**Background**

People who film with a phone or a small camera need to aim it quickly on a tripod or on top of a photographic light dome. They need a tripod ball head with a quick-release rail and a phone holder, sold as one kit. The maker is a small turning and milling shop for camera accessories. It expects to sell 5,000 kits a year.

**Goals**

- Grip phones 60 to 80 mm wide and 7 to 9 mm thick, loaded with one hand. Grip at least 8 N; pull to open no more than 25 N.
- Last 10,000 openings of the holder.
- Carry a 3 kg camera in place of the phone. The locked ball must hold 2 N·m with no more than 1 N·m on its knob.
- Tilt 30 degrees all round, and 90 degrees to one side, so that a phone can film horizontally.
- Show when a phone filming horizontally in landscape is level.
- Pan through a full turn, lock separately, and read to 10 degrees or finer.
- Let the phone or camera shift at least 60 mm along the head, without falling off when loosened, and lift off without tools.

**Constraints**

- Fits 3/8-16 and 1/4-20 tripod studs.
- The quick release follows the common 38 mm, 45 degree camera dovetail, so that other plates and clamps interchange.
- The camera screw is 1/4-20 and stands 4 to 5 mm above its seating face.
- Below the ball, no more than 45 mm across, knobs excepted. Head no taller than 90 mm upright, without rail and holder.
- Complete kit no heavier than 0.45 kg.
- Used indoors and outdoors, with sweaty hands and occasional drizzle.
- The volume carries only small dedicated tools. The shop's smallest engraving cutter is 1 mm.

# The design

**What 3 kg asks of the ball**

A 3 kg camera weighs about 30 N. With its centre of mass 67 mm from the ball's centre and the stem level, it makes the 2 N·m in the brief. A taller or off-centre camera makes more, so the lock needs a reserve. A phone of 0.25 kg makes far less, so the camera sizes the ball lock and the phone sizes the holder.

**Ball and body**

The mouth must trap the ball, yet let the stem lean 30 degrees. A 20 mm ball in a mouth of the same proportions, with a 10 mm stem, leans only about 32 degrees, with little to spare. A 32 mm ball with the same walls brings the base to 46 mm, over the limit. I take 26 mm: the housing is 37 mm across, the base about 40 mm, and the lean 39 degrees. A 10.4 mm notch in the rim lets the stem drop to 90 degrees.

The stem's weakest section is a 10 mm tube round the M6 hole. At 2 N·m it sees about 24 MPa (2,000 N·mm / 85 mm³), which is easy for 6061-T6 with its yield of at least 240 MPa. Zinc could be die-cast close to shape, but weighs 2.4 times as much.

**Locking the ball without moving the picture**

A side screw with a small pad is simplest, but it pushes the ball sideways and has little lever against turning about its own axis. A screw from below would run into the tripod stud. A single wedge would shove its lifter against the bore.

So one M6 screw draws two 45 degree brass wedges together under a lifter, and their side forces cancel. The lifter presses an acetal seat on the ball, and the ball against an acetal liner under the shoulder.

- Screw: 1 N·m / (0.2 × 6 mm) = 830 N.
- Wedges, greased, friction 0.1: 2 × 0.76 × 830 N = 1.26 kN.
- Ball: 2 contacts × 0.2 × 1.26 kN × 13 mm = about 6.5 N·m.

That leaves room for half the assumed friction. Locking takes 1.2 turns and lifts 0.6 mm. A wave washer under the seat keeps a light drag on the freed ball and parts the wedges. An E-clip on the screw's tip stops the tapped wedge, so opening hard unscrews nothing.

**A pan that shares the housing**

A pan above the ball would keep turning level on a sloping tripod, but its bearing, nearly 12 mm high here, would lengthen the camera's lever. I put it below.

A 25 mm hub is screwed to the base and stands still. The housing turns round it on two PTFE washers. A cup-shaped floor plug sits on a shoulder of the bore, and an M30 × 0.75 brass ring clamps it there. At 12 N·m the ring gives 2 kN (12 / (0.2 × 0.030 m)), more than the lock's 1.26 kN. The plug's skirt sets 0.1 mm of end play by turned depth, with no adjustment.

A screw tip straight on the hub would dent it. A sintered bronze shoe, curved to the hub, spreads 500 N over 44 mm² of its rim, or about 11 MPa. The base's boss takes the reaction in the ring's bore. With greased friction of 0.1 at both places, the pan holds 0.1 × 500 N × (12.5 + 10.5) mm = about 1.2 N·m at 0.5 N·m on the knob.

The scale has 72 ticks. The 1 mm cutter, sunk 0.16 mm, leaves them about 0.7 mm wide at a pitch of 1.6 mm, so 5 degree steps still read clearly.

**Rail and clamp**

A short plate would fix the phone in one place. A 100 mm rail with a stop screw under each end slides 68.5 mm in a 39.5 mm clamp. The stops run in reliefs in the clamp's floor. With the moving jaw open 4 mm, the gap between the lips is 38.4 mm, so the 38 mm rail lifts straight out with its stops.

The clamp knob runs on an M8 × 1 stud: 1 N·m gives about 620 N. The dovetail sits some 8 mm above the stud, which tips the jaw; a tongue on the jaw, held down by the rail itself, takes that moment.

With the clamp tipped 90 degrees and its knob upward, a phone in the holder lies in landscape. A bullseye level in the knob's end therefore reads exactly where it is needed.

**Holding a phone with one hand**

A screw-driven jaw needs a second hand. A sprung jaw needs springs that can give up 36 mm of stroke, so they lie in long bores in the holder body, on two guide rods. Each spring has a rate of about 0.14 N/mm. The pair pulls 2 × 0.14 × 30.4 mm = 8.5 N shut and 2 × 0.14 × 66.4 mm = 18.6 N fully open. Wire of 0.45 mm reaches about 1,150 MPa there, so the springs are preset.

The jaws have right-angled Vs, leaned 23 degrees inward and lined with 1 mm foam. Their padded lips stand 52 mm apart shut and 88 mm open. Brass sleeves on the rods end the stroke.

**Making 5,000**

- Housing, ball, base, hub, plug and ring are turned from bar, then milled, drilled and tapped. The housing is open from below, so one bore takes everything.
- Knobs are turned from stock ribbed rod.
- Clamp and holder halves are sawn from extrusion, so each has one section along its length. The rail is milled from flat bar.
- Seat and liner are moulded, the lifter die-cast, the shoe sintered and the rail pads compression moulded. Their tools and the extrusion dies are the small dedicated tools.
- Wedges are sawn from brass bar and milled; adapter and stop sleeves are turned from brass. Glide washers and foam pads are cut out, and the jaw and holder springs coiled.
- Screws and stud are turned from stainless 303. The guide rods are headed from wire in stainless 420 and hardened.
- Standard screws, E-clip, clamp washer, wave washer and level are bought.

Aluminium is anodised black, except the die-cast lifter inside. The holder springs are zinc plated.

**Order of assembly**

1. With the housing upside down, insert liner, ball, seat, wave washer, lifter and wedges.
2. Run in the lock screw with its knob, and push on the E-clip from below.
3. Add floor plug, washer, hub, shoe and washer. Run in the pan screw, which keeps the plug's window in line, then tighten the ring.
4. Screw on the base and fit the adapter.
5. Screw the clamp body on the stem. Add springs, jaw, washer, knob and stud, and glue in the level last.
6. Build rail and holder on the bench, join them, slide the rail into the clamp from its end, and fit the second stop screw.

**Check against the brief**

- Phones 60 to 80 mm wide, 7 to 9 mm thick: met. Shut, the Vs already grip a 7 mm phone of about 54 mm; the lips open to 88 mm.
- Grip and pull: met by the springs' force alone, about 10 N on a 60 mm phone (8 N asked) and 18.6 N fully open (25 N allowed). Friction of the tipped jaw on its rods lowers the first and raises the second, and has to be measured. Loading with one hand isn't shown yet and has to be tried.
- 10,000 openings: to be tested. A fatigue estimate for the springs gives about 12,000 full openings, a thin margin.
- 3 kg and 2 N·m at 1 N·m: about 6.5 N·m by calculation; friction to be tested.
- Tilt: met, 39 degrees all round and 90 in the notch. At 90 degrees the clamp knob must point up or sideways; downward it meets the base.
- Level: met in landscape, knob upward.
- Pan: met, no end stop, 5 degree ticks, its own lock.
- Shift: met, 68.5 mm, and the rail lifts out by hand. Staying on when loosened: met at the half turn that frees the slide, missed from about two turns on. The moving lip overlaps the rail by only 1.8 mm ((38 − 34.4 mm between the shut lips) / 2), so a tipped rail can then swing out unless a hand holds it, and a 3 kg camera can fall on someone. Before the kit goes on sale, the jaw still needs a sprung catch that keeps the rail trapped, however far the knob is turned, until a finger presses it, and that has held a tipped, loaded rail.
- Threads and dovetail: met, with 3/8-16 in the base, 1/4-20 in its adapter and a 38 mm, 45 degree rail. The camera screw stands 4.7 mm above the pads.
- Size: met, about 40 mm across below the ball and 79.5 mm tall.
- Mass: met on estimate, 0.37 to 0.39 kg; to be weighed.
- Sweat and drizzle: to be tested. Nothing is sealed; close fits alone keep the grease in.
- Volume and tools: met, with small tools only and no tick finer than the cutter allows.

Three weak spots stay open. The pan lock's 1.2 N·m holds a phone, but not 3 kg held out sideways from a base that itself lies on its side. For 2 N·m it takes about 0.9 N·m on the pan knob, which must therefore be larger than 15 mm. A square-edged phone or case thicker than 10.3 mm doesn't get under the lips and is held by friction alone; the V's 10.5 mm upper leg must grow if the buyer wants these held, which I still have to ask. The freed ball has only a light drag, so the user must support the phone or camera while aiming. An adjustable drag, to keep a 3 kg camera from dropping, has to be worked out before release. The box also needs a printed card, which isn't in the model yet: hold the phone or camera before you loosen the ball's knob, and until the knob is tight again. The model still lacks the jaw's sprung catch; its place, its spring and its hold on a tipped 3 kg camera have to be worked out.

design.py (build123d, millimetres) builds the pieces and their assembly, and ends with product, the parts list, where each made piece names the folder of its shop programs. Its other words: bodies: what moves as one, the first standing still; joins: how the copies of a body hold; joints: a tree, each at 0 in the pose drawn; after: joints that move first; holds_by: the pair that keeps a setting, or hand, or load; lifted: off the floor for this move; stops: copies that meet at the end of a range; loops: pins that close a linkage; followers: pushed along until they touch; springs: their two ends; order: each copy with the way it comes from, and how far; show: about six seconds of the product at work; stands: false if it is held, hung or bolted down; mounted: what a wall, door or bench holds; comes_out: pulls right out; seat: steadied by a rider; carries: the load of its use; yearly: how many are made in a year; spec: the ratings, loads, sizes and flows of such a product; turn: leaves its place by turning. Part 1 of 2:

FILE: design.py
"""Tripod ball head with a pan base, a dovetail clamp, a rail and a spring phone holder."""
from collections import namedtuple
from math import hypot, radians, sqrt, tan

from build123d import *


PITCH = {2.5: 0.45, 3: 0.5, 5: 0.8, 6: 1}  # metric coarse
QUARTER, QUARTER_PITCH = 6.35, 25.4 / 20  # 1/4-20 UNC camera thread
TRIPOD, TRIPOD_PITCH = 9.525, 25.4 / 16  # 3/8-16 UNC tripod thread
SCREW, SMALL_SCREW, STEM_SCREW, LOCK_SCREW = 5, 2.5, 6, 6  # pan screw and the stud's tip; base and stop screws; stem; lock
EDGE, PLAY = 0.3, 0.1

TILT, SPIN, RAIL_SHIFT = 57, 6, -22.8
PAN_ANGLE, PAN_Z = 240, 13.5
LOCK_ANGLE, LOCK_Z = 120, 24.5

# Scale base
BASE_H, BASE_TOP_R, BASE_CONE, BASE_ROUND = 7.5, 18.6, 12, 1
BASE_R = BASE_TOP_R + BASE_H * tan(radians(BASE_CONE))
TICK_STEP, TICK_LENGTHS, TICK_START = 5, (3, 2, 2), 3
TICK_CUTTER, TICK_DEPTH = 1, 0.16  # ticks as wide as the smallest cutter leaves them
BOLTS, BOLT_R, BOLT_HOLE, BOLT_BORE, BOLT_BORE_H, BOLT_L = 3, 8.2, 2.9, 5, 3.7, 12
BOLT_PLACES = PolarLocations(BOLT_R, BOLTS).local_locations
ADAPTER_H, ADAPTER_SLOT, ADAPTER_SLOT_H = 12, 1.5, 1

# Housing and ball
BALL_D, BALL_Z = 26, 43.5
HOUSING_D, HOUSING_Z, HOUSING_TOP, FOOT_CHAMFER = 37, 7.8, 51.5, 0.2
TAPER_Z, TAPER_R, SHOULDER_ROUND = 44, 17.4, 2.5
LINE_Z, LINE_W, LINE_DEPTH = (39, 45), 0.4, 0.2
MOUTH_R, MOUTH_TOP_R, MOUTH_CONE_H = 12, 13.3, 1.2
BORE, BORE_TOP, PLUG_BORE, BORE_THREAD, BORE_PITCH, THREAD_TOP = 27, 49.5, 29.2, 30, 0.75, 11.6
NOTCH_W, INDEX_ANGLE, INDEX_D, INDEX_Z, INDEX_DEPTH = 10.4, 180, 1, 9.5, 0.3  # drop notch and the scale's index dot
STEM_D, STEM_ROUND, BALL_FLAT, COLLAR_D, COLLAR_H = 10, 1, 8, 15, 1.5
KEY_W, KEY_H, KEY_L, STEM_SCREW_L, STEM_HOLE_L = 10, 2, 21.5, 20, 14  # the clamp seats on the key's whole top
LINER_H, LINER_GAP, SEAT_Z, SEAT_H, SEAT_HOLE, DRAFT = 3, 12, 34, 3.8, 19.2, 1
SEAT_R, GATE_FLAT = BORE / 2 - PLAY, 0.6  # a flat on the seat's rim keeps the gate's vestige off the bore
PIP_W, PIP_H, PIP_OUT, PIP_HOLE, PIP_HOLE_L = 2, 1.5, 0.6, 3, 1
PIP_Z = BORE_TOP - LINER_H + PIP_H / 2

# Pan bearing, packed with damping grease. The ring, tightened to 12 N m, clamps the floor plug on a shoulder of the bore;
# the plug's skirt sets the end play of the hub between its two washers, and the base's boss runs in the ring
RING_H, RING_HOLE, RING_SLOT, RING_SLOT_H = 3, 21, 2, 1
BOSS_D, HUB_D, HUB_H, HUB_SEAT, HUB_HOLE = RING_HOLE - PLAY, 25, 4.5, 1, 7
GLIDE_HOLE, GLIDE_T, END_PLAY = 21.5, 0.5, 0.1
PLUG_Z, PLUG_H, SKIRT_HOLE, SKIRT_H = HOUSING_Z + RING_H, 8.7, 25.5, HUB_H + 2 * GLIDE_T + END_PLAY
HUB_Z = PLUG_Z + GLIDE_T + END_PLAY
BOSS_TOP = HUB_Z + HUB_SEAT

# Pan lock: the screw presses a shoe that is curved to the hub; a window in the plug's skirt keeps it from turning
SHOE_W, SHOE_H, SHOE_T, SHOE_R, WINDOW_W, WINDOW_H = 10, 5, 1.6, 14.3, 10.2, 5.4
PAN_SCREW_X, PAN_SCREW_L, PAN_THREAD_L = HUB_D / 2 + SHOE_T, 16, 6

# Ball lock: two greased 45 degree wedges under a lifter, which sinks by LIFT and can rise 0.9 for tolerances and wear
WEDGE_Z = PLUG_Z + PLUG_H
WEDGE_IN, WEDGE_OUT, WEDGE_W, WEDGE_H, WEDGE_TOE, WEDGE_HOLE, LIFT = 1, 9, 15, 10, 6, 6.3, 0.6
LIFTER_D, LIFTER_HOLE, LIFTER_DISH, DISH_H = BORE - 0.3, 12, 20.5, 2.5
KEEL_Y, KEEL_T, KEEL_H, CAST_DRAFT = 6, 3.4, 5, 3
# The wave washer is flat when the ball is locked. It keeps 33 to 15 N on the freed ball, and parts the wedges
WAVE_D, WAVE_T, WAVE_FREE = 26.5, 0.25, 1.35
LIFTER_Z = WEDGE_Z + WEDGE_TOE
LIFTER_H = SEAT_Z - WAVE_T - LIFTER_Z
# The lock screw's shoulder bears on the plain wedge; an E-clip on its tip ends the tapped wedge's travel
LOCK_SHANK, LOCK_SHANK_L, LOCK_HOLE, LOCK_PLAIN_L, LOCK_TIP = 8, 21, 8.4, 7, 1.3
CLIP_HOLE, CLIP_D, CLIP_T, CLIP_GROOVE = 4, 9, 0.7, 0.75
CLIP_Z = -2 * (WEDGE_OUT + LIFT) - CLIP_T
LOCK_SCREW_L = 2 * (WEDGE_OUT + LIFT) + CLIP_GROOVE + LOCK_TIP

# Knobs, turned from stock straight-ribbed rod. The pan and lock screws have knurled ends, pressed to the floor of their knobs' holes
Knob = namedtuple("Knob", "d length ribs neck_d root_d neck_l")
PAN_KNOB = Knob(d=15, length=14, ribs=48, neck_d=9, root_d=9, neck_l=5)
LOCK_KNOB = Knob(d=20, length=13, ribs=60, neck_d=14, root_d=14, neck_l=1)
CLAMP_KNOB = Knob(d=20, length=16, ribs=60, neck_d=10, root_d=15, neck_l=12)
RIB_DEPTH, RIB_GAP, KNOB_CHAMFER, KNOB_RIM, KNOB_ROUND = 0.35, 0.7, 1, 1.2, 0.8
PAN_NECK_X, LOCK_NECK_X, KNURL_L, KNURL_GRIP = 19.3, 20, 8, 0.05
PAN_HOLE_L, LOCK_HOLE_L = PAN_SCREW_X + PAN_SCREW_L - PAN_NECK_X, WEDGE_OUT + LOCK_SHANK_L - LOCK_NECK_X
LEVEL_D, LEVEL_H, LEVEL_FACE, LEVEL_RING, LEVEL_LINE = 15, 6, 12, 5.8, 0.4

# Clamp, measured from the ball's centre; its jaws take the 38 mm, 45 degree Arca-type dovetail
CLAMP_Z, CLAMP_L, CLAMP_Y, CLAMP_T, CLAMP_ROUND = 21, 39.5, 24, 11.5, 0.6
LIP_H, JAW_CHAMFER, STUD_Z = 3, 0.5, 5
LIP_LAND, LIP_ROOM, JAW_T, JAW_GAP, JAW_DROP, JAW_TRAVEL = 0.5, 0.4, 8, 1, 0.2, 4
SPLIT_Y = JAW_T + JAW_GAP - CLAMP_Y
STEM_HOLE, SINK_D, SINK_DROP, RELIEF_W, RELIEF_H, RELIEF_X, RELIEF_ROUND = 6.6, 13.44, 0.2, 9, 2.8, 9, 3
SPRING_WIRE, JAW_SPRING_D, JAW_SPRING_L, SPRING_X, SPRING_HOLE, JAW_POCKET = 0.5, 4.8, 14, 12, 5.3, 4
BODY_POCKET = JAW_SPRING_L - JAW_POCKET - JAW_GAP
# The moving jaw's tongue slides in a bed under the rail, and keeps the jaw from tipping
TONGUE_W, TONGUE_L, TONGUE_T, BED_W, BED_L, BED_ROUND = 28, 6.5, 2.6, 28.6, 7.5, 2
BED_H = TONGUE_T + PLAY
# The stud is a shoulder screw, tightened to 2.5 N m. Its shank guides the jaw, the knob runs on its M8 x 1, and its head keeps the knob on
STUD_IN, STUD_HOLE_L, STUD_NECK, STUD_BORE, STUD_THREAD, STUD_PITCH, RUN_OUT = 7, 9.5, 3.9, 7, 8, 1, 1.5
STUD_HEAD, STUD_HEAD_H, STUD_SLOT, HEAD_ROOM, LEVEL_GAP, WASHER_D, WASHER_T = 10, 2.5, 1.5, 11, 1, 10, 1
CLAMP_THREAD_L = CLAMP_KNOB.neck_l + CLAMP_KNOB.length - LEVEL_H - LEVEL_GAP - JAW_GAP - STUD_HEAD_H - JAW_TRAVEL
STUD_SHANK_L = JAW_GAP + JAW_T + WASHER_T + JAW_TRAVEL + 0.5
STUD_L = JAW_GAP + JAW_T + WASHER_T + CLAMP_THREAD_L + JAW_TRAVEL

# Rail
RAIL_L, RAIL_W, RAIL_T, RAIL_ROUND, RAIL_CHAMFER = 100, 38, 9, 5, 0.4
DOVETAIL_LAND, DOVETAIL_H = 0.7, 3
SLOT_W, SLOT_X, CROSS_X, CROSS_Y = 5.2, 15.7, (24.2, 32.4), 2.7
SLOTS = [(0, 2 * SLOT_X + SLOT_W, SLOT_W)] + [(side * x, SLOT_W, 2 * CROSS_Y + SLOT_W) for x in CROSS_X for side in (-1, 1)]
ENTRY_X = 17.4
ENTRIES = [(-ENTRY_X, 0), (CROSS_X[0], CROSS_Y), (-CROSS_X[0], -CROSS_Y)]  # 1/4-20, to let a necked screw into a slot
RECESS_L, RECESS_W, RECESS_H, RECESS_ROUND = 79, 19, 4.5, 6.5
STOP_X, STOP_L, STOP_HOLE_L, STOP_HEAD = 45.5, 5, 6.4, 4.5
PAD_L, PAD_W, PAD_T, PAD_POCKET, PAD_SQUEEZE = 19.5, 10, 1.4, 1, 0.2
NUB_PITCH, NUB_W, NUB_H, NUB_TAPER, NUB_ROWS = 1.45, 1.1, 0.4, 35, (13, 7)
PADS_TOP = RAIL_T - PAD_POCKET + PAD_T + NUB_H - PAD_SQUEEZE
PAD_X, PAD_STEP, PAD_Y, END_PAD = 38, 28.5, 12.2, (42.75, 7.5)
PADS = [(side * x, side * y, turn) for side in (1, -1)
        for x, y, turn in [(*END_PAD, 90)] + [(PAD_X - k * PAD_STEP, -PAD_Y, 0) for k in range(3)]]
MOUNT_HEAD, MOUNT_HEAD_H, MOUNT_NECK, MOUNT_NECK_L, MOUNT_THREAD_L = 12, 3.5, 4.6, 5.2, 4.6
COIN_SLOT, COIN_SLOT_H = 2, 1.6

# Phone holder
HOLDER_W, HOLDER_Y, HOLDER_H, HOLDER_T, HOLDER_CORNER, HOLDER_CHAMFER = 29.5, 35, 19.4, 7, 4.5, 0.5
VEE_Y, VEE_ANGLE, VEE_LEGS, VEE_ROUND, FOAM_T = 25.5, 23, (6, 10.5), 2, 1
STROKE, GUIDE_L, GUIDE_HOLE, ROD_X, ROD_BORE = 36, 2.5, 3.1, 7, 5.4  # a phone 88 wide passes between the padded lips
ROD_D, ROD_THREAD_L, ROD_HOLE_L, ROD_HEAD, ROD_HEAD_H = 3, 6, 7.6, 5, 1.4
ROD_SLOT, ROD_SLOT_H, HOLDER_WIRE, HOLDER_SPRING_D, HOLDER_SPRING_L, SLEEVE_D, SLEEVE_HOLE = 0.8, 0.7, 0.45, 4.9, 56.6, 3.7, 3.05
ROD_L = ROD_THREAD_L + GUIDE_L + HOLDER_SPRING_L + ROD_HEAD_H
SLEEVE_L = HOLDER_SPRING_L - STROKE

UP = (Align.CENTER, Align.CENTER, Align.MIN)
DOWN = (Align.CENTER, Align.CENTER, Align.MAX)
HALF_TURN, FLIP = Rot(0, 0, 180), Rot(180, 0, 0)


def rims(part, z):
    """The round edges at height z, the smallest first."""
    return part.edges().filter_by(GeomType.CIRCLE).filter_by_position(Axis.Z, z - 0.001, z + 0.001).sort_by(SortBy.RADIUS)


def corners(sketch, *points):
    return [sketch.vertices().sort_by_distance(point)[0] for point in points]


def drill_point(r, depth):
    with BuildPart() as point:
        with Locations((0, 0, -depth)):
            Cone(0, r, r / tan(radians(59)), align=DOWN)
    return point.part


def tap_depth(hole, pitch):
    """How deep a blind hole of that depth is tapped."""
    return hole - 1.55 * pitch


def tapped(d, depth):
    """The room of a blind tapped hole, down from z = 0."""
    with BuildPart() as hole:
        Cylinder(d / 2, depth, align=DOWN)
        add(drill_point((d - PITCH[d]) / 2, depth))
    return hole.part


def make_base():
    slope = Vector(tan(radians(BASE_CONE)), 0, -1)
    with BuildPart() as tick_set:
        for k, length in enumerate(TICK_LENGTHS):
            with BuildSketch(Plane.XY.offset(BASE_H).rotated((0, 0, k * TICK_STEP))):
                with Locations((BASE_TOP_R + TICK_CUTTER / 2 - TICK_DEPTH, 0)):
                    Circle(TICK_CUTTER / 2)
            extrude(amount=length * slope.length, dir=slope.rotate(Axis.Z, k * TICK_STEP).normalized())
    with BuildPart() as base:
        Cone(BASE_R, BASE_TOP_R, BASE_H, align=UP)
        fillet(rims(base, 0), BASE_ROUND)
        Cylinder(BOSS_D / 2, BOSS_TOP, align=UP)
        chamfer(rims(base, BOSS_TOP), EDGE)
        Hole(TRIPOD / 2)
        with Locations(BOLT_PLACES), Locations(FLIP):
            CounterBoreHole(BOLT_HOLE / 2, BOLT_BORE / 2, BOLT_BORE_H)
        with PolarLocations(0, 360 // (TICK_STEP * len(TICK_LENGTHS)), TICK_START):
            add(tick_set.part, mode=Mode.SUBTRACT)
    return base.part


def make_adapter():
    with BuildPart() as adapter:
        Cylinder(TRIPOD / 2, ADAPTER_H, align=UP)
        chamfer(adapter.edges().filter_by(GeomType.CIRCLE), EDGE)
        Hole(QUARTER / 2)
        Box(2 * TRIPOD, ADAPTER_SLOT, ADAPTER_SLOT_H, align=UP, mode=Mode.SUBTRACT)
    return adapter.part


def make_hub():
    with BuildPart() as hub:
        Cylinder(HUB_D / 2, HUB_H, align=UP)
        with Locations(FLIP):
            CounterBoreHole(HUB_HOLE / 2, RING_HOLE / 2, HUB_SEAT)
        with Locations(BOLT_PLACES):
            Hole(SMALL_SCREW / 2)
    return hub.part


def make_ring(d, hole, h):
    """A washer, or the room that a coil spring takes."""
    with BuildPart() as ring:
        Cylinder(d / 2, h, align=UP)
        Hole(hole / 2)
    return ring.part


def make_glide_washer():
    return make_ring(HUB_D, GLIDE_HOLE, GLIDE_T)


def make_retaining_ring():
    with BuildPart() as ring:
        Cylinder(BORE_THREAD / 2, RING_H, align=UP)
        chamfer(ring.edges().filter_by(GeomType.CIRCLE), EDGE)
        Hole(RING_HOLE / 2)
        Box(2 * BORE_THREAD, RING_SLOT, RING_SLOT_H, align=UP, mode=Mode.SUBTRACT)
    return ring.part


def make_floor_plug():
    """A cup, open downward, with the shoe's window toward +x."""
    with BuildPart() as plug:
        Cylinder((PLUG_BORE - PLAY) / 2, PLUG_H, align=UP)
        chamfer(rims(plug, PLUG_H), EDGE)
        Cylinder(SKIRT_HOLE / 2, SKIRT_H, align=UP, mode=Mode.SUBTRACT)
        Box(PLUG_BORE, WINDOW_W, WINDOW_H, align=(Align.MIN, Align.CENTER, Align.MIN), mode=Mode.SUBTRACT)
    return plug.part


def radial(angle, z, r=0):
    """A place at radius r whose z axis points away from the housing's axis."""
    return Rot(0, 0, angle) * Pos(r, 0, z) * Rot(0, 90, 0)


def housing_radius(z):
    return HOUSING_D / 2 - (HOUSING_D / 2 - TAPER_R) * max(z - TAPER_Z, 0) / (HOUSING_TOP - TAPER_Z)


def housing_section():
    with BuildSketch() as section:
        Polygon((BORE_THREAD / 2, HOUSING_Z), (HOUSING_D / 2, HOUSING_Z), (HOUSING_D / 2, TAPER_Z), (TAPER_R, HOUSING_TOP),
                (MOUTH_TOP_R, HOUSING_TOP), (MOUTH_R, HOUSING_TOP - MOUTH_CONE_H), (MOUTH_R, BORE_TOP), (BORE / 2, BORE_TOP),
                (BORE / 2, WEDGE_Z), (PLUG_BORE / 2, WEDGE_Z), (PLUG_BORE / 2, THREAD_TOP), (BORE_THREAD / 2, THREAD_TOP), align=None)
        fillet(corners(section, (TAPER_R, HOUSING_TOP)), SHOULDER_ROUND)
        chamfer(corners(section, (BORE_THREAD / 2, HOUSING_Z), (HOUSING_D / 2, HOUSING_Z)), FOOT_CHAMFER)
    return section.sketch


def make_housing():
    """Its heights are measured from the floor."""
    with BuildPart() as housing:
        with BuildSketch(Plane.XZ):
            add(housing_section())
            with Locations([(housing_radius(z), z) for z in LINE_Z]):
                Rectangle(2 * LINE_DEPTH, LINE_W, mode=Mode.SUBTRACT)
        revolve()
        with BuildSketch(Plane.YZ):
            SlotArc(Edge.make_line((0, BALL_Z + (NOTCH_W - STEM_D) / 2), (0, HOUSING_TOP + NOTCH_W)), NOTCH_W)
        extrude(amount=HOUSING_D, mode=Mode.SUBTRACT)
        for angle, z, d in ((PAN_ANGLE, PAN_Z, SCREW), (LOCK_ANGLE, LOCK_Z, LOCK_HOLE)):
            with Locations(radial(angle, z)):
                Cylinder(d / 2, HOUSING_D, align=UP, mode=Mode.SUBTRACT)
        with Locations(radial(INDEX_ANGLE, INDEX_Z, HOUSING_D / 2)):
            Hole(INDEX_D / 2, INDEX_DEPTH)
        with Locations(radial(180, PIP_Z)):  # blind, drilled through the notch
            Cylinder(PIP_HOLE / 2, BORE / 2 + PIP_HOLE_L, align=UP, mode=Mode.SUBTRACT)
    return housing.part


def ball_section():
    top, collar = CLAMP_Z + KEY_H, CLAMP_Z - COLLAR_H
    neck, foot = sqrt(BALL_D**2 - STEM_D**2) / 2, -sqrt(BALL_D**2 - BALL_FLAT**2) / 2
    with BuildSketch() as section:
        with BuildLine():
            ThreePointArc((BALL_FLAT / 2, foot), (BALL_D / 2, 0), (STEM_D / 2, neck))
            Polyline((STEM_D / 2, neck), (STEM_D / 2, collar), (COLLAR_D / 2, collar), (COLLAR_D / 2, top), (0, top), (0, foot), (BALL_FLAT / 2, foot))
        make_face()
        fillet(corners(section, (STEM_D / 2, neck), (STEM_D / 2, collar)), STEM_ROUND)
    return section.sketch


def make_ball():
    with BuildPart() as ball:
        with BuildSketch(Plane.XZ):
            add(ball_section())
        revolve()
        with Locations([(0, side * (KEY_W - PLAY + COLLAR_D) / 2, CLAMP_Z - EDGE) for side in (-1, 1)]):
            Box(2 * COLLAR_D, COLLAR_D, KEY_H + EDGE, align=UP, mode=Mode.SUBTRACT)
        with Locations((0, 0, CLAMP_Z + KEY_H)):
            add(tapped(STEM_SCREW, STEM_HOLE_L), mode=Mode.SUBTRACT)
    return ball.part


def make_liner():
    """An open ring, upside down. It springs into the top of the bore, where its pip keeps its gap at the notch."""
    with BuildPart() as liner:
        Cylinder(BORE / 2, LINER_H, align=UP)
        with Locations((-BORE / 2, 0, LINER_H)):
            Box(2 * PIP_OUT, PIP_W, PIP_H, align=DOWN)
        with Locations((0, 0, BORE_TOP - BALL_Z)):
            Sphere(BALL_D / 2, mode=Mode.SUBTRACT)
        Box(BORE, LINER_GAP, LINER_H, align=(Align.MIN, Align.CENTER, Align.MIN), mode=Mode.SUBTRACT)
    return liner.part


def make_seat():
    with BuildPart() as seat:
        with BuildSketch():
            Circle(SEAT_R)
            with Locations((-SEAT_R, 0)):
                Rectangle(2 * GATE_FLAT, BORE, mode=Mode.SUBTRACT)
        extrude(amount=SEAT_H, taper=DRAFT)
        Hole(SEAT_HOLE / 2)
        with Locations((0, 0, BALL_Z - SEAT_Z)):
            Sphere(BALL_D / 2, mode=Mode.SUBTRACT)
    return seat.part


def make_lifter():
    """A dished ring on two V keels, which straddle the screw and meet the wedges at its height."""
    lean = tan(radians(CAST_DRAFT))
    with BuildPart() as lifter:
        with BuildSketch(Plane.XY.offset(LIFTER_H)):
            Circle(LIFTER_D / 2)
        extrude(amount=KEEL_H - LIFTER_H, taper=DRAFT)
        with Locations((0, 0, LIFTER_H)):
            Cone(LIFTER_HOLE / 2, LIFTER_DISH / 2, DISH_H, align=DOWN, mode=Mode.SUBTRACT)
        with BuildSketch(Plane.XY.offset(LIFTER_H - DISH_H)):
            Circle(LIFTER_HOLE / 2)
        extrude(amount=-DISH_H, taper=2 * CAST_DRAFT, mode=Mode.SUBTRACT)
        for y in (-KEEL_Y, KEEL_Y):
            for z in (0, KEEL_H):
                with BuildSketch(Plane.XY.offset(z)), Locations((0, y)):
                    Rectangle(2 * (WEDGE_IN + z), KEEL_T + 2 * lean * z)
            loft(ruled=True)
    return lifter.part


def wedge_section():
    with BuildSketch() as section:
        Polygon((WEDGE_IN, 0), (WEDGE_OUT, 0), (WEDGE_OUT, WEDGE_H), (WEDGE_IN + WEDGE_H - WEDGE_TOE, WEDGE_H), (WEDGE_IN, WEDGE_TOE), align=None)
    return section.sketch


def make_wedge(hole):
    with BuildPart() as wedge:
        with BuildSketch(Plane.XZ):
            add(wedge_section())
        extrude(amount=WEDGE_W / 2, both=True)
        with Locations(radial(0, LOCK_Z - WEDGE_Z)):
            Hole(hole / 2)
    return wedge.part


def make_plain_wedge():
    return make_wedge(WEDGE_HOLE)


def make_tapped_wedge():
    return make_wedge(LOCK_SCREW)

def make_lock_screw():
    """Its shoulder is at z = 0."""
    with BuildPart() as screw:
        Cylinder(LOCK_SHANK / 2, LOCK_SHANK_L, align=UP)
        Cylinder(LOCK_SCREW / 2, LOCK_SCREW_L, align=DOWN)
        chamfer(rims(screw, LOCK_SHANK_L) + rims(screw, -LOCK_SCREW_L), EDGE)
        with Locations((0, 0, LOCK_TIP - LOCK_SCREW_L)):
            add(make_ring(LOCK_SHANK, CLIP_HOLE, CLIP_GROOVE), mode=Mode.SUBTRACT)
    return screw.part


def make_end_clip():
    with BuildPart() as clip:
        add(make_ring(CLIP_D, CLIP_HOLE, CLIP_T))
        Box(CLIP_D, 0.84 * CLIP_HOLE, CLIP_T, align=(Align.MAX, Align.CENTER, Align.MIN), mode=Mode.SUBTRACT)
    return clip.part

def make_pan_screw():
    with BuildPart() as screw:
        Cylinder(SCREW / 2, PAN_SCREW_L, align=UP)
        chamfer(screw.edges().filter_by(GeomType.CIRCLE), EDGE)
    return screw.part


def make_pan_shoe():
    """A piece of a ring round the hub, with a flat on its back for the screw."""
    with BuildPart() as shoe:
        with BuildSketch():
            Rectangle(PAN_SCREW_X, SHOE_W, align=(Align.MIN, Align.CENTER))
            Circle(SHOE_R, mode=Mode.INTERSECT)
            Circle(HUB_D / 2, mode=Mode.SUBTRACT)
        extrude(amount=SHOE_H)
    return shoe.part


def rib_section(d, ribs):
    with BuildSketch() as section:
        Circle(d / 2)
        with PolarLocations(d / 2, ribs, 180 / ribs):
            Polygon((-RIB_DEPTH, 0), (RIB_DEPTH, -RIB_GAP), (RIB_DEPTH, RIB_GAP), align=None, mode=Mode.SUBTRACT)
    return section.sketch


def knob_blank(d, length, ribs, neck_d, root_d, neck_l):
    """A straight-ribbed head with a plain, rounded rim, on a neck whose end is at z = 0."""
    with BuildPart() as knob:
        with Locations((0, 0, neck_l)):
            Cylinder(d / 2 + PLAY, length - KNOB_RIM, align=UP)
        chamfer(rims(knob, neck_l), KNOB_CHAMFER + PLAY)
        with BuildSketch(Plane.XZ):
            Polygon((0, 0), (neck_d / 2, 0), (root_d / 2, neck_l), (0, neck_l), align=None)
        revolve()
        extrude(rib_section(d, ribs), neck_l + length, mode=Mode.INTERSECT)
        with Locations((0, 0, neck_l + length)):
            Cylinder(d / 2 - RIB_DEPTH - PLAY / 2, KNOB_RIM, align=DOWN)
        fillet(rims(knob, neck_l + length), KNOB_ROUND)
    return knob.part


def pressed_knob(sizes, screw, depth):
    with BuildPart() as knob:
        add(knob_blank(*sizes))
        Cylinder((screw - KNURL_GRIP) / 2, depth, align=UP, mode=Mode.SUBTRACT)
    return knob.part


def make_pan_knob():
    return pressed_knob(PAN_KNOB, SCREW, PAN_HOLE_L)


def make_lock_knob():
    return pressed_knob(LOCK_KNOB, LOCK_SHANK, LOCK_HOLE_L)


def make_clamp_knob():
    """Tapped through, with a room for the stud's head under the level's seat."""
    top = CLAMP_KNOB.neck_l + CLAMP_KNOB.length
    with BuildPart() as knob:
        add(knob_blank(*CLAMP_KNOB))
        with Locations((0, 0, top)):
            CounterBoreHole(STUD_THREAD / 2, HEAD_ROOM / 2, top - CLAMP_THREAD_L)
            Hole((LEVEL_D + PLAY) / 2, LEVEL_H)
    return knob.part


def make_stud():
    """Its shoulder is at z = 0."""
    with BuildPart() as stud:
        Cylinder(STUD_NECK / 2, RUN_OUT, align=DOWN)
        Cylinder((STUD_BORE - PLAY) / 2, STUD_L, align=UP)
        for d, start, end in ((SCREW, -STUD_IN, -RUN_OUT), (STUD_THREAD, STUD_SHANK_L, STUD_L - RUN_OUT), (STUD_HEAD, STUD_L, STUD_L + STUD_HEAD_H)):
            with Locations((0, 0, start)):
                Cylinder(d / 2, end - start, align=UP)
        chamfer([rims(stud, z)[-1] for z in (-STUD_IN, STUD_SHANK_L, STUD_L + STUD_HEAD_H)], EDGE)
        with Locations((0, 0, STUD_L + STUD_HEAD_H)):
            Box(2 * STUD_HEAD, STUD_SLOT, STUD_HEAD_H / 2, align=DOWN, mode=Mode.SUBTRACT)
    return stud.part


def lip():
    """The outline of a jaw from the clamp's floor over its 45 degree lip to its foot."""
    flank = RAIL_W / 2 + DOVETAIL_LAND
    root, tip, top = RAIL_W / 2 + LIP_ROOM, flank - LIP_H + LIP_LAND, CLAMP_T + LIP_H
    return [(root, CLAMP_T + flank - root), (tip, top - LIP_LAND), (tip, top), (CLAMP_Y, top), (CLAMP_Y, 0)]


def clamp_section():
    with BuildSketch() as section:
        Polygon((SPLIT_Y, 0), *lip()[::-1], (lip()[0][0], CLAMP_T), (SPLIT_Y, CLAMP_T), align=None)
        fillet(corners(section, *lip()[-2:]), CLAMP_ROUND)
    return section.sketch


def clamp_jaw_section():
    outline, inside, ledge = [(-y, z) for y, z in lip()], JAW_T - CLAMP_Y, CLAMP_T - JAW_DROP
    with BuildSketch() as section:
        Polygon(*outline, (inside, 0), (inside, ledge), (outline[0][0], ledge), align=None)
        fillet(corners(section, *outline[-2:]), CLAMP_ROUND)
    return section.sketch


def plan(length, y, corner):
    """Seen from above: a piece of this length, whose two corners at y are cut off."""
    with BuildSketch() as outline:
        Rectangle(length, 2 * abs(y))
        chamfer(outline.vertices().filter_by(lambda v: v.Y * y > 0), corner)
    return outline.sketch


def toward_knob(x, y, z):
    """A place whose z axis points to -y."""
    return Pos(x, y, z) * Rot(90, 0, 0)


def make_clamp_body():
    with BuildPart() as body:
        with BuildSketch(Plane.YZ):
            add(clamp_section())
        extrude(amount=CLAMP_L / 2, both=True)
        extrude(plan(CLAMP_L, CLAMP_Y, JAW_CHAMFER), CLAMP_T + LIP_H, mode=Mode.INTERSECT)
        with BuildSketch():
            SlotOverall(KEY_L, KEY_W)
        extrude(amount=KEY_H, mode=Mode.SUBTRACT)
        with BuildSketch(Plane.XY.offset(CLAMP_T)):  # reliefs for the rail's stops
            with GridLocations(2 * RELIEF_X + CLAMP_L, 0, 2, 1):
                RectangleRounded(CLAMP_L, RELIEF_W, RELIEF_ROUND)
        extrude(amount=-RELIEF_H, mode=Mode.SUBTRACT)
        with BuildSketch(Plane.XY.offset(CLAMP_T)), Locations((0, SPLIT_Y)):
            RectangleRounded(BED_W, 2 * BED_L, BED_ROUND)
        extrude(amount=-BED_H, mode=Mode.SUBTRACT)
        with Locations((0, 0, CLAMP_T)):
            CounterSinkHole(STEM_HOLE / 2, SINK_D / 2 + SINK_DROP, counter_sink_angle=90)
        with Locations(toward_knob(0, SPLIT_Y, STUD_Z)):
            Hole(SCREW / 2, STUD_HOLE_L)  # its flat floor leaves a wall to the stem screw's hole
            with GridLocations(2 * SPRING_X, 0, 2, 1):
                Hole(SPRING_HOLE / 2, BODY_POCKET)
    return body.part


def make_clamp_jaw():
    with BuildPart() as jaw:
        with BuildSketch(Plane.YZ):
            add(clamp_jaw_section())
        extrude(amount=CLAMP_L / 2, both=True)
        extrude(plan(CLAMP_L, -CLAMP_Y, JAW_CHAMFER), CLAMP_T + LIP_H, mode=Mode.INTERSECT)
        with Locations((0, JAW_T - CLAMP_Y, CLAMP_T - BED_H / 2)):
            Box(TONGUE_W, TONGUE_L, TONGUE_T, align=(Align.CENTER, Align.MIN, Align.CENTER))
        with Locations(toward_knob(0, JAW_T - CLAMP_Y, STUD_Z)):
            Hole(STUD_BORE / 2)
            with GridLocations(2 * SPRING_X, 0, 2, 1):
                Cylinder(SPRING_HOLE / 2, JAW_POCKET, align=UP, mode=Mode.SUBTRACT)
    return jaw.part


def make_rail():
    """A 38 mm, 45 degree Arca-type dovetail."""
    side, roof = RAIL_W / 2, DOVETAIL_LAND + DOVETAIL_H
    with BuildPart() as rail:
        with BuildSketch():
            RectangleRounded(RAIL_L, RAIL_W, RAIL_ROUND)
        extrude(amount=RAIL_T)
        chamfer(rail.edges().group_by(Axis.Z)[-1], RAIL_CHAMFER)
        with BuildSketch():
            for x, length, width in SLOTS:
                with Locations((x, 0)):
                    SlotOverall(max(length, width), SLOT_W, rotation=90 * (width > length))
        extrude(amount=RAIL_T, mode=Mode.SUBTRACT)
        chamfer([e for w in rail.faces().sort_by(Axis.Z)[-1].inner_wires() for e in w.edges()], EDGE)
        with BuildSketch(Plane.YZ):
            Polygon((side, DOVETAIL_LAND), (side, roof), (side - DOVETAIL_H, roof), align=None)
            mirror(about=Plane.YZ)
        extrude(amount=RAIL_L, both=True, mode=Mode.SUBTRACT)
        with BuildSketch():
            RectangleRounded(RECESS_L, RECESS_W, RECESS_ROUND)
        extrude(amount=RECESS_H, mode=Mode.SUBTRACT)
        with BuildSketch(Plane.XY.offset(RAIL_T)):
            with Locations([Pos(x, y) * Rot(0, 0, turn) for x, y, turn in PADS]):
                SlotOverall(PAD_L, PAD_W)
        extrude(amount=-PAD_POCKET, mode=Mode.SUBTRACT)
        with Locations(ENTRIES):
            Hole(QUARTER / 2)
        with Locations(FLIP), GridLocations(2 * STOP_X, 0, 2, 1):
            add(tapped(SMALL_SCREW, STOP_HOLE_L), mode=Mode.SUBTRACT)
    return rail.part


def make_rail_pad():
    grid = [place.position for place in GridLocations(NUB_PITCH, NUB_PITCH, *NUB_ROWS).local_locations]
    fits = lambda p: hypot(max(abs(p.X) + NUB_W / 2 - (PAD_L - PAD_W) / 2, 0), abs(p.Y) + NUB_W / 2) < PAD_W / 2
    with BuildPart() as pad:
        with BuildSketch():
            SlotOverall(PAD_L, PAD_W)
        extrude(amount=PAD_T)
        with BuildSketch(Plane.XY.offset(PAD_T)):
            with Locations([p for p in grid if fits(p)]):
                Rectangle(NUB_W, NUB_W)
        extrude(amount=NUB_H, taper=NUB_TAPER)
    return pad.part


def make_mounting_screw():
    """A necked 1/4-20 UNC camera screw; it stands out only as far as ISO 1222 allows."""
    with BuildPart() as screw:
        Cylinder(MOUNT_HEAD / 2, MOUNT_HEAD_H, align=DOWN)
        chamfer(rims(screw, -MOUNT_HEAD_H), EDGE)
        Cylinder(MOUNT_NECK / 2, MOUNT_NECK_L, align=UP)
        with Locations((0, 0, MOUNT_NECK_L)):
            Cylinder(QUARTER / 2, MOUNT_THREAD_L, align=UP)
        chamfer(rims(screw, MOUNT_NECK_L + MOUNT_THREAD_L), 2 * EDGE)
        with Locations((0, 0, -MOUNT_HEAD_H)):
            Box(2 * MOUNT_HEAD, COIN_SLOT, COIN_SLOT_H, align=UP, mode=Mode.SUBTRACT)
    return screw.part


def vee():
    """Foot, root and lip of the square V that takes a phone's edge."""
    foot = Vector(VEE_Y, HOLDER_T)
    root = foot + Vector(VEE_LEGS[0], 0).rotate(Axis.Z, VEE_ANGLE)
    return [tuple(p)[:2] for p in (foot, root, root + Vector(0, VEE_LEGS[1]).rotate(Axis.Z, VEE_ANGLE))]


def holder_jaw_section():
    foot, root, tip = vee()
    top = [(HOLDER_Y, HOLDER_H), (tip[0], HOLDER_H)]
    with BuildSketch() as section:
        Polygon((VEE_Y, 0), (HOLDER_Y, 0), *top, tip, root, foot, align=None)
        fillet(corners(section, root), VEE_ROUND)
        fillet(corners(section, top[0], (HOLDER_Y, 0)), HOLDER_CHAMFER)
        fillet(corners(section, top[1]), EDGE)
    return section.sketch


def holder_body_section():
    with BuildSketch() as section:
        add(holder_jaw_section())
        Rectangle(2 * VEE_Y, HOLDER_T, align=(Align.CENTER, Align.MIN))
    return section.sketch


def make_holder_body():
    with BuildPart() as body:
        with BuildSketch(Plane.YZ):
            add(holder_body_section())
        extrude(amount=HOLDER_W / 2, both=True)
        extrude(plan(HOLDER_W, HOLDER_Y, HOLDER_CORNER), HOLDER_H, mode=Mode.INTERSECT)
        Hole(QUARTER / 2)  # 1/4-20 UNC
        with Locations(Pos(0, HOLDER_Y, HOLDER_T / 2) * Rot(-90, 0, 0)), GridLocations(2 * ROD_X, 0, 2, 1):
            CounterBoreHole(GUIDE_HOLE / 2, ROD_BORE / 2, HOLDER_Y + VEE_Y - GUIDE_L)
    return body.part


def make_holder_jaw():
    with BuildPart() as jaw:
        with BuildSketch(Plane.YZ):
            add(holder_jaw_section())
        extrude(amount=HOLDER_W / 2, both=True)
        extrude(plan(HOLDER_W, HOLDER_Y, HOLDER_CORNER), HOLDER_H, mode=Mode.INTERSECT)
        with Locations(toward_knob(0, VEE_Y, HOLDER_T / 2)), GridLocations(2 * ROD_X, 0, 2, 1):
            add(tapped(ROD_D, ROD_HOLE_L), mode=Mode.SUBTRACT)
    return jaw.part


def make_jaw_pad():
    """Folded into the V: its corner is at the origin, its legs lie along y and z."""
    with BuildPart() as pad:
        with BuildSketch(Plane.YZ) as section:
            Rectangle(*VEE_LEGS, align=(Align.MAX, Align.MIN))
            with Locations((-FOAM_T, FOAM_T)):
                Rectangle(*VEE_LEGS, align=(Align.MAX, Align.MIN), mode=Mode.SUBTRACT)
            fillet(corners(section, (-FOAM_T, FOAM_T)), VEE_ROUND - FOAM_T)
            fillet(corners(section, (0, 0)), VEE_ROUND)
        extrude(amount=HOLDER_W / 2, both=True)
    return pad.part


def make_guide_rod():
    with BuildPart() as rod:
        Cylinder(ROD_D / 2, ROD_L, align=UP)
        with Locations((0, 0, ROD_L)):
            Cylinder(ROD_HEAD / 2, ROD_HEAD_H, align=DOWN)
            Box(2 * ROD_HEAD, ROD_SLOT, ROD_SLOT_H, align=DOWN, mode=Mode.SUBTRACT)
    return rod.part


def make_stop_sleeve():
    """It lies under the rod's head, inside the spring; its square end stops the jaw."""
    return make_ring(SLEEVE_D, SLEEVE_HOLE, SLEEVE_L)


def make_jaw_spring():
    return make_ring(JAW_SPRING_D, JAW_SPRING_D - 2 * SPRING_WIRE, JAW_SPRING_L)


def make_holder_spring():
    return make_ring(HOLDER_SPRING_D, HOLDER_SPRING_D - 2 * HOLDER_WIRE, HOLDER_SPRING_L)


def make_level():
    with BuildPart() as level:
        with Locations((0, 0, -LEVEL_LINE)):
            Cylinder(LEVEL_D / 2, LEVEL_H - LEVEL_LINE, align=DOWN)
            Cone(LEVEL_D / 2, LEVEL_FACE / 2, LEVEL_LINE, align=UP)
            add(make_ring(LEVEL_RING, LEVEL_RING - 2 * LEVEL_LINE, LEVEL_LINE), mode=Mode.SUBTRACT)  # the bubble is read by this ring
    return level.part


def make_socket_screw(d, length, head_d, head_h, key, sunk=False):
    with BuildPart() as screw:
        Cylinder(d / 2, length, align=DOWN)
        if sunk:
            Cone(d / 2, head_d / 2, (head_d - d) / 2, align=DOWN)
        else:
            Cylinder(head_d / 2, head_h, align=UP)
        with BuildSketch(Plane.XY.offset(head_h)):
            RegularPolygon(key / 2, 6, major_radius=False)
        extrude(amount=-0.45 * d, mode=Mode.SUBTRACT)
    return screw.part


# Where the units stand
LOCK, PAN = Rot(0, 0, LOCK_ANGLE), Rot(0, 0, PAN_ANGLE)
BALL = Pos(0, 0, BALL_Z) * Rot(0, TILT, 0) * Rot(0, 0, SPIN)
CLAMP = BALL * Pos(0, 0, CLAMP_Z)
RAIL = CLAMP * Pos(RAIL_SHIFT, 0, CLAMP_T)
HOLDER = RAIL * Pos(-SLOT_X, 0, PADS_TOP)
FOAM = Pos(0, *vee()[1]) * Rot(VEE_ANGLE, 0, 0)
KNOB_Y = -CLAMP_Y - WASHER_T
SPRING_Y = SPLIT_Y + BODY_POCKET


def on_rod(x, y):
    return HOLDER * toward_knob(x, y, HOLDER_T / 2) * FLIP


def on_stud(x, y):
    return CLAMP * toward_knob(x, y, STUD_Z)


if __name__ == "__main__":
    base_screw, stop = (make_socket_screw(SMALL_SCREW, length, STOP_HEAD, SMALL_SCREW, 2) for length in (BOLT_L, STOP_L))
    glide, pad, foam, rod = make_glide_washer(), make_rail_pad(), make_jaw_pad(), make_guide_rod()
    sleeve, jaw_spring, holder_spring = make_stop_sleeve(), make_jaw_spring(), make_holder_spring()

    assembly = Compound(children=[
        Location() * make_base(),  # Base-1
        Pos(0, 0, BOSS_TOP - ADAPTER_H) * make_adapter(),  # Adapter-1
        Pos(0, 0, HUB_Z) * make_hub(),  # Hub-1
        *[place * Pos(0, 0, BOLT_BORE_H) * FLIP * base_screw for place in BOLT_PLACES],  # Base screw
        *[Pos(0, 0, z) * glide for z in (PLUG_Z, HUB_Z + HUB_H)],  # Glide washer
        Pos(0, 0, HOUSING_Z) * make_retaining_ring(),  # Retaining ring-1
        PAN * Pos(0, 0, PLUG_Z) * make_floor_plug(),  # Floor plug-1
        Location() * make_housing(),  # Housing-1
        PAN * Pos(0, 0, PLUG_Z) * make_pan_shoe(),  # Pan shoe-1
        radial(PAN_ANGLE, PAN_Z, PAN_SCREW_X) * make_pan_screw(),  # Pan screw-1
        radial(PAN_ANGLE, PAN_Z, PAN_NECK_X) * make_pan_knob(),  # Pan knob-1
        LOCK * Pos(0, 0, WEDGE_Z) * make_plain_wedge(),  # Plain wedge-1
        LOCK * HALF_TURN * Pos(0, 0, WEDGE_Z) * make_tapped_wedge(),  # Tapped wedge-1
        radial(LOCK_ANGLE, LOCK_Z, WEDGE_OUT) * make_lock_screw(),  # Lock screw-1
        radial(LOCK_ANGLE, LOCK_Z, WEDGE_OUT + CLIP_Z) * make_end_clip(),  # End clip-1
        radial(LOCK_ANGLE, LOCK_Z, LOCK_NECK_X) * make_lock_knob(),  # Lock knob-1
        LOCK * Pos(0, 0, LIFTER_Z) * make_lifter(),  # Lifter-1
        Pos(0, 0, SEAT_Z - WAVE_T) * make_ring(WAVE_D, LIFTER_DISH, WAVE_T),  # Wave washer-1
        Pos(0, 0, SEAT_Z) * make_seat(),  # Seat-1
        Pos(0, 0, BORE_TOP) * FLIP * make_liner(),  # Liner-1
        BALL * make_ball(),  # Ball-1
        CLAMP * make_clamp_body(),  # Clamp body-1
        CLAMP * Pos(0, 0, CLAMP_T - SINK_DROP) * make_socket_screw(STEM_SCREW, STEM_SCREW_L, SINK_D, 0, 4, sunk=True),  # Stem screw-1
        CLAMP * make_clamp_jaw(),  # Clamp jaw-1
        *[on_stud(x, SPRING_Y) * jaw_spring for x in (-SPRING_X, SPRING_X)],  # Jaw spring
        on_stud(0, SPLIT_Y) * make_stud(),  # Stud-1
        on_stud(0, -CLAMP_Y) * make_ring(WASHER_D, STUD_BORE, WASHER_T),  # Clamp washer-1
        on_stud(0, KNOB_Y) * make_clamp_knob(),  # Clamp knob-1
        on_stud(0, KNOB_Y - CLAMP_KNOB.neck_l - CLAMP_KNOB.length) * make_level(),  # Level-1
        RAIL * make_rail(),  # Rail-1
        *[RAIL * Pos(x, y, RAIL_T - PAD_POCKET) * Rot(0, 0, turn) * pad for x, y, turn in PADS],  # Rail pad
        *[RAIL * Pos(x, 0, 0) * FLIP * stop for x in (-STOP_X, STOP_X)],  # Stop screw
        RAIL * Pos(-SLOT_X, 0, RECESS_H) * make_mounting_screw(),  # Mounting screw-1
        HOLDER * make_holder_body(),  # Holder body-1
        HOLDER * HALF_TURN * make_holder_jaw(),  # Holder jaw-1
        *[HOLDER * turn * FOAM * foam for turn in (Location(), HALF_TURN)],  # Jaw pad
        *[on_rod(x, -VEE_Y - ROD_THREAD_L) * rod for x in (-ROD_X, ROD_X)],  # Guide rod
        *[on_rod(x, GUIDE_L - VEE_Y + STROKE) * sleeve for x in (-ROD_X, ROD_X)],  # Stop sleeve
        *[on_rod(x, GUIDE_L - VEE_Y) * holder_spring for x in (-ROD_X, ROD_X)],  # Holder spring
    ])


def at(place, x=0, y=0, z=0):
    return list((place * Pos(x, y, z)).position)


def way(place, x=0, y=0, z=0):
    return list((place * Pos(x, y, z)).position - place.position)


def thread(d, start, end, male, pitch=None):
    return {"male": male, "d": d, "pitch": pitch or PITCH[d], "from": start, "to": end}


def made(name, material, finish, *threads):
    return {name: {"folder": name.lower().replace(" ", "_"), "material": material, "finish": finish, "threads": list(threads)}}


def alloy(name, *threads):
    return made(name, "aluminium 6061-T6", "#17171a anodised aluminium", *threads)


def steel(name, *threads):
    return made(name, "stainless steel 303", "stainless steel", *threads)


def along_z(d, z0, z1, male=False, pitch=None):
    return thread(d, [0, 0, z0], [0, 0, z1], male, pitch)


def copies(name, count):
    return [f"{name}-{k + 1}" for k in range(count)]


def put(names, place, direction, travel):
    return {"put": names if isinstance(names, list) else [names], "from": way(place, *direction), "travel": travel}


FLOOR, LOCK_AXIS, PAN_AXIS = Location(), radial(LOCK_ANGLE, LOCK_Z), radial(PAN_ANGLE, PAN_Z)
ABOVE, BELOW, NEAR, FAR = (0, 0, 1), (0, 0, -1), (0, -1, 0), (0, 1, 0)
TURN, LOCK_PITCH = PITCH[SCREW], PITCH[LOCK_SCREW]
RIM_TILT = 39  # out of the notch, the stem leans so far all round before it meets the mouth
STOP_REACH = STOP_X - RELIEF_X - STOP_HEAD / 2
RAIL_RANGE = [-STOP_REACH - RAIL_SHIFT, STOP_REACH - RAIL_SHIFT]
SLOT_PLAY = (SLOT_W - MOUNT_NECK) / 2
MOUNT_OUT = RECESS_H + MOUNT_NECK_L + MOUNT_THREAD_L - PADS_TOP
LOCK_TURNS, CLAMP_TURNS = 2 * LIFT / LOCK_PITCH, JAW_TRAVEL / STUD_PITCH

product = {
    "name": "Ball head with quick-release rail and phone holder",
    "yearly": 5000,
    "pieces": {
        **alloy("Base", along_z(TRIPOD, 0, BOSS_TOP, pitch=TRIPOD_PITCH)),
        **alloy("Hub"),
        **made("Retaining ring", "brass C360", "brass", along_z(BORE_THREAD, 0, RING_H, True, BORE_PITCH)),
        **alloy("Floor plug"),
        **alloy("Housing", along_z(BORE_THREAD, HOUSING_Z, THREAD_TOP, pitch=BORE_PITCH),
                thread(SCREW, at(PAN_AXIS, z=PLUG_BORE / 2), at(PAN_AXIS, z=HOUSING_D / 2), False)),
        **alloy("Pan knob"),
        **alloy("Lock knob"),
        **alloy("Clamp knob", along_z(STUD_THREAD, 0, CLAMP_THREAD_L, pitch=STUD_PITCH)),
        **alloy("Ball"),
        **alloy("Clamp body", thread(SCREW, [0, SPLIT_Y, STUD_Z], [0, SPLIT_Y + tap_depth(STUD_HOLE_L, TURN), STUD_Z], False)),
        **alloy("Clamp jaw"),
        **alloy("Rail"),
        **alloy("Holder body", along_z(QUARTER, 0, HOLDER_T, pitch=QUARTER_PITCH)),
        **alloy("Holder jaw", *[thread(ROD_D, [x, VEE_Y, HOLDER_T / 2], [x, VEE_Y + tap_depth(ROD_HOLE_L, PITCH[ROD_D]), HOLDER_T / 2], False)
                                for x in (-ROD_X, ROD_X)]),
        **made("Plain wedge", "brass C360", "brass"),
        **made("Tapped wedge", "brass C360", "brass", thread(LOCK_SCREW, [WEDGE_IN, 0, LOCK_Z - WEDGE_Z], [WEDGE_OUT, 0, LOCK_Z - WEDGE_Z], False)),
        **made("Lifter", "aluminium A380", "aluminium"),
        **steel("Pan screw", along_z(SCREW, 0, PAN_THREAD_L, True)),
        **steel("Lock screw", along_z(LOCK_SCREW, -LOCK_SCREW_L, -LOCK_PLAIN_L, True)),
        **steel("Stud", along_z(SCREW, -STUD_IN, -RUN_OUT, True), along_z(STUD_THREAD, STUD_SHANK_L, STUD_L - RUN_OUT, True, STUD_PITCH)),
        **steel("Mounting screw", along_z(QUARTER, MOUNT_NECK_L, MOUNT_NECK_L + MOUNT_THREAD_L, True, QUARTER_PITCH)),
        **made("Guide rod", "stainless steel 420", "stainless steel", along_z(ROD_D, 0, ROD_THREAD_L, True)),  # hardened: the open jaw hangs on the rods
        **made("Adapter", "brass C360", "brass", along_z(TRIPOD, 0, ADAPTER_H, True, TRIPOD_PITCH), along_z(QUARTER, 0, ADAPTER_H, pitch=QUARTER_PITCH)),
        **made("Pan shoe", "sintered bronze", "bronze"),
        **made("Stop sleeve", "brass C360", "brass"),
        **made("Glide washer", "PTFE", "white plastic"),
        **made("Seat", "acetal (POM)", "black plastic"),
        **made("Liner", "acetal (POM)", "black plastic"),
        **made("Rail pad", "rubber NBR", "#2c2c2e rubber"),
        **made("Jaw pad", "foam", "#202022 foam"),  # self-adhesive EVA, cut flat and folded by hand as it is stuck in
        **made("Jaw spring", "stainless steel 304", "stainless steel"),
        **made("Holder spring", "spring steel", "zinc steel"),
        "Base screw": {"bought": f"ISO4762 M{SMALL_SCREW}x{BOLT_L}"},
        "Stop screw": {"bought": f"ISO4762 M{SMALL_SCREW}x{STOP_L}"},
        "Stem screw": {"bought": f"ISO10642 M{STEM_SCREW}x{STEM_SCREW_L}"},
        "End clip": {"bought": f"DIN6799 {CLIP_HOLE}", "finish": "stainless steel"},
        "Clamp washer": {"bought": f"black oxide shim washer {STUD_BORE} x {WASHER_D} x {WASHER_T}", "material": "stainless steel 304", "finish": "blackened steel"},
        "Wave washer": {"bought": f"wave spring washer {LIFTER_DISH} x {WAVE_D} x {WAVE_T}, three waves, {WAVE_FREE} high when free",
                        "material": "stainless spring steel 301", "finish": "stainless steel"},
        "Level": {"bought": "bullseye spirit level 15 x 6", "material": "acrylic", "finish": "#b4e632 plastic", "grams": 1.2},
    },
    "bodies": {
        "base": ["Base-1", "Hub-1", *copies("Base screw", BOLTS), "Glide washer-2"],
        "adapter": ["Adapter-1"],
        "housing": ["Housing-1", "Liner-1", "Floor plug-1", "Retaining ring-1", "Glide washer-1", "Pan shoe-1"],
        "pan knob": ["Pan knob-1", "Pan screw-1"],
        "lock knob": ["Lock knob-1", "Lock screw-1", "End clip-1"],
        "plain wedge": ["Plain wedge-1"],
        "tapped wedge": ["Tapped wedge-1"],
        "lifter": ["Lifter-1", "Wave washer-1"],
        "seat": ["Seat-1"],
        "ball": ["Ball-1", "Clamp body-1", "Stem screw-1", "Stud-1", *copies("Jaw spring", 2)],
        "clamp jaw": ["Clamp jaw-1", "Clamp washer-1"],
        "clamp knob": ["Clamp knob-1", "Level-1"],
        "rail": ["Rail-1", *copies("Rail pad", len(PADS)), *copies("Stop screw", 2)],
        "holder": ["Holder body-1", "Jaw pad-1", *copies("Holder spring", 2)],
        "mounting screw": ["Mounting screw-1"],
        "holder jaw": ["Holder jaw-1", "Jaw pad-2", *copies("Guide rod", 2), *copies("Stop sleeve", 2)],
    },
    "joins": [
        # Where the two pieces are screwed together, glue is threadlocker
        ["Liner-1", "Housing-1", "snap"], ["Retaining ring-1", "Housing-1", "glue"],
        ["Pan screw-1", "Pan knob-1", "press"], ["Lock screw-1", "Lock knob-1", "press"],
        ["Stud-1", "Clamp body-1", "glue"], ["Stem screw-1", "Ball-1", "glue"], ["Level-1", "Clamp knob-1", "glue"],
        *[[name, "Hub-1", "glue"] for name in copies("Base screw", BOLTS)],
        *[[name, "Rail-1", "glue"] for name in copies("Stop screw", 2)],
        *[[name, "Holder jaw-1", "glue"] for name in copies("Guide rod", 2)],
        *[[sleeve, rod, "glue"] for sleeve, rod in zip(copies("Stop sleeve", 2), copies("Guide rod", 2))],
        *[[name, "Rail-1", "glue"] for name in copies("Rail pad", len(PADS))],
        ["Jaw pad-1", "Holder body-1", "glue"], ["Jaw pad-2", "Holder jaw-1", "glue"],
    ],
    "joints": [
        {"name": "adapter", "type": "screw", "on": "base", "moves": "adapter", "at": [0, 0, 0], "axis": ABOVE,
         "pitch": TRIPOD_PITCH, "range": [-360 * BOSS_TOP / TRIPOD_PITCH, 0], "comes_out": True, "lifted": True},
        {"name": "pan", "type": "hinge", "on": "base", "moves": "housing", "at": [0, 0, PAN_Z], "axis": ABOVE,
         "after": {"pan lock": -180}, "holds_by": ["Pan shoe-1", "Hub-1"]},
        {"name": "pan lock", "type": "screw", "on": "housing", "moves": "pan knob", "at": at(PAN_AXIS, z=HOUSING_D / 2),
         "axis": way(PAN_AXIS, z=-1), "pitch": TURN, "range": [-360 * (HOUSING_D / 2 - PAN_SCREW_X) / TURN, 0], "comes_out": True},
        # The lock screw's shoulder pushes the plain wedge in and its thread draws the tapped one; the lifter's keels give each half of the travel
        {"name": "lock", "type": "screw", "on": "tapped wedge", "moves": "lock knob", "at": at(LOCK_AXIS), "axis": way(LOCK_AXIS, z=-1),
         "pitch": LOCK_PITCH, "range": [-360 * LOCK_TURNS, 0]},
        {"name": "push", "type": "slide", "on": "housing", "moves": "plain wedge", "at": at(LOCK_AXIS), "axis": way(LOCK_AXIS, z=1), "range": [0, LIFT]},
        {"name": "draw", "type": "slide", "on": "housing", "moves": "tapped wedge", "at": at(LOCK_AXIS), "axis": way(LOCK_AXIS, z=-1), "range": [0, LIFT]},
        {"name": "lift", "type": "slide", "on": "housing", "moves": "lifter", "at": [0, 0, SEAT_Z], "axis": ABOVE, "range": [-LIFT, 0]},
        # The wave washer keeps the seat against the ball while the lifter sinks
        {"name": "press", "type": "slide", "on": "housing", "moves": "seat", "at": [0, 0, SEAT_Z], "axis": ABOVE, "range": [-LIFT, 0]},
        {"name": "aim", "type": "ball", "on": "housing", "moves": "ball", "at": at(BALL), "axis": way(BALL, z=1),
         "range": {"lean": [TILT - 90, TILT + RIM_TILT], "tilt": [-RIM_TILT, RIM_TILT], "turn": [-180, 180]},
         "after": {"lock": -360, "aim.lean": TILT}, "holds_by": ["Liner-1", "Ball-1"]},
        {"name": "clamp", "type": "screw", "on": "ball", "moves": "clamp knob", "at": at(on_stud(0, KNOB_Y)), "axis": way(CLAMP, y=1),
         "pitch": STUD_PITCH, "range": [-360 * CLAMP_TURNS, 0]},
        {"name": "jaw", "type": "slide", "on": "ball", "moves": "clamp jaw", "at": at(on_stud(0, SPLIT_Y)), "axis": way(CLAMP, y=-1), "range": [0, JAW_TRAVEL]},
        {"name": "slide", "type": "slide", "on": "ball", "moves": "rail", "at": at(CLAMP, z=CLAMP_T), "axis": way(CLAMP, x=1),
         "range": RAIL_RANGE, "after": {"clamp": -180}, "holds_by": ["Clamp body-1", "Rail-1"]},
        {"name": "place", "type": "slide", "on": "rail", "moves": "mounting screw", "at": at(HOLDER), "axis": way(RAIL, x=1),
         "range": [SLOT_X - ENTRY_X - SLOT_PLAY, 2 * SLOT_X + SLOT_PLAY], "after": {"mount": 180}, "holds_by": ["Rail pad-4", "Holder body-1"]},
        {"name": "mount", "type": "screw", "on": "mounting screw", "moves": "holder", "at": at(HOLDER), "axis": way(HOLDER, z=1),
         "pitch": QUARTER_PITCH, "range": [0, 360 * MOUNT_OUT / QUARTER_PITCH], "comes_out": True},
        {"name": "open", "type": "slide", "on": "holder", "moves": "holder jaw", "at": at(HOLDER, y=-VEE_Y, z=HOLDER_T / 2), "axis": way(HOLDER, y=-1), "range": [0, STROKE]},
    ],
    # The plain wedge turns on the lock screw and stays against its shoulder
    "loops": [{"between": ["lock knob", "plain wedge"], "at": at(LOCK_AXIS, z=WEDGE_OUT - 1), "axis": way(LOCK_AXIS, z=1)}],
    "followers": [
        {"joint": "lift", "between": ["Lifter-1", "Tapped wedge-1"], "toward": -1},
        {"joint": "press", "between": ["Seat-1", "Ball-1"], "toward": 1},
        {"joint": "jaw", "between": ["Clamp washer-1", "Clamp knob-1"], "toward": 1},
    ],
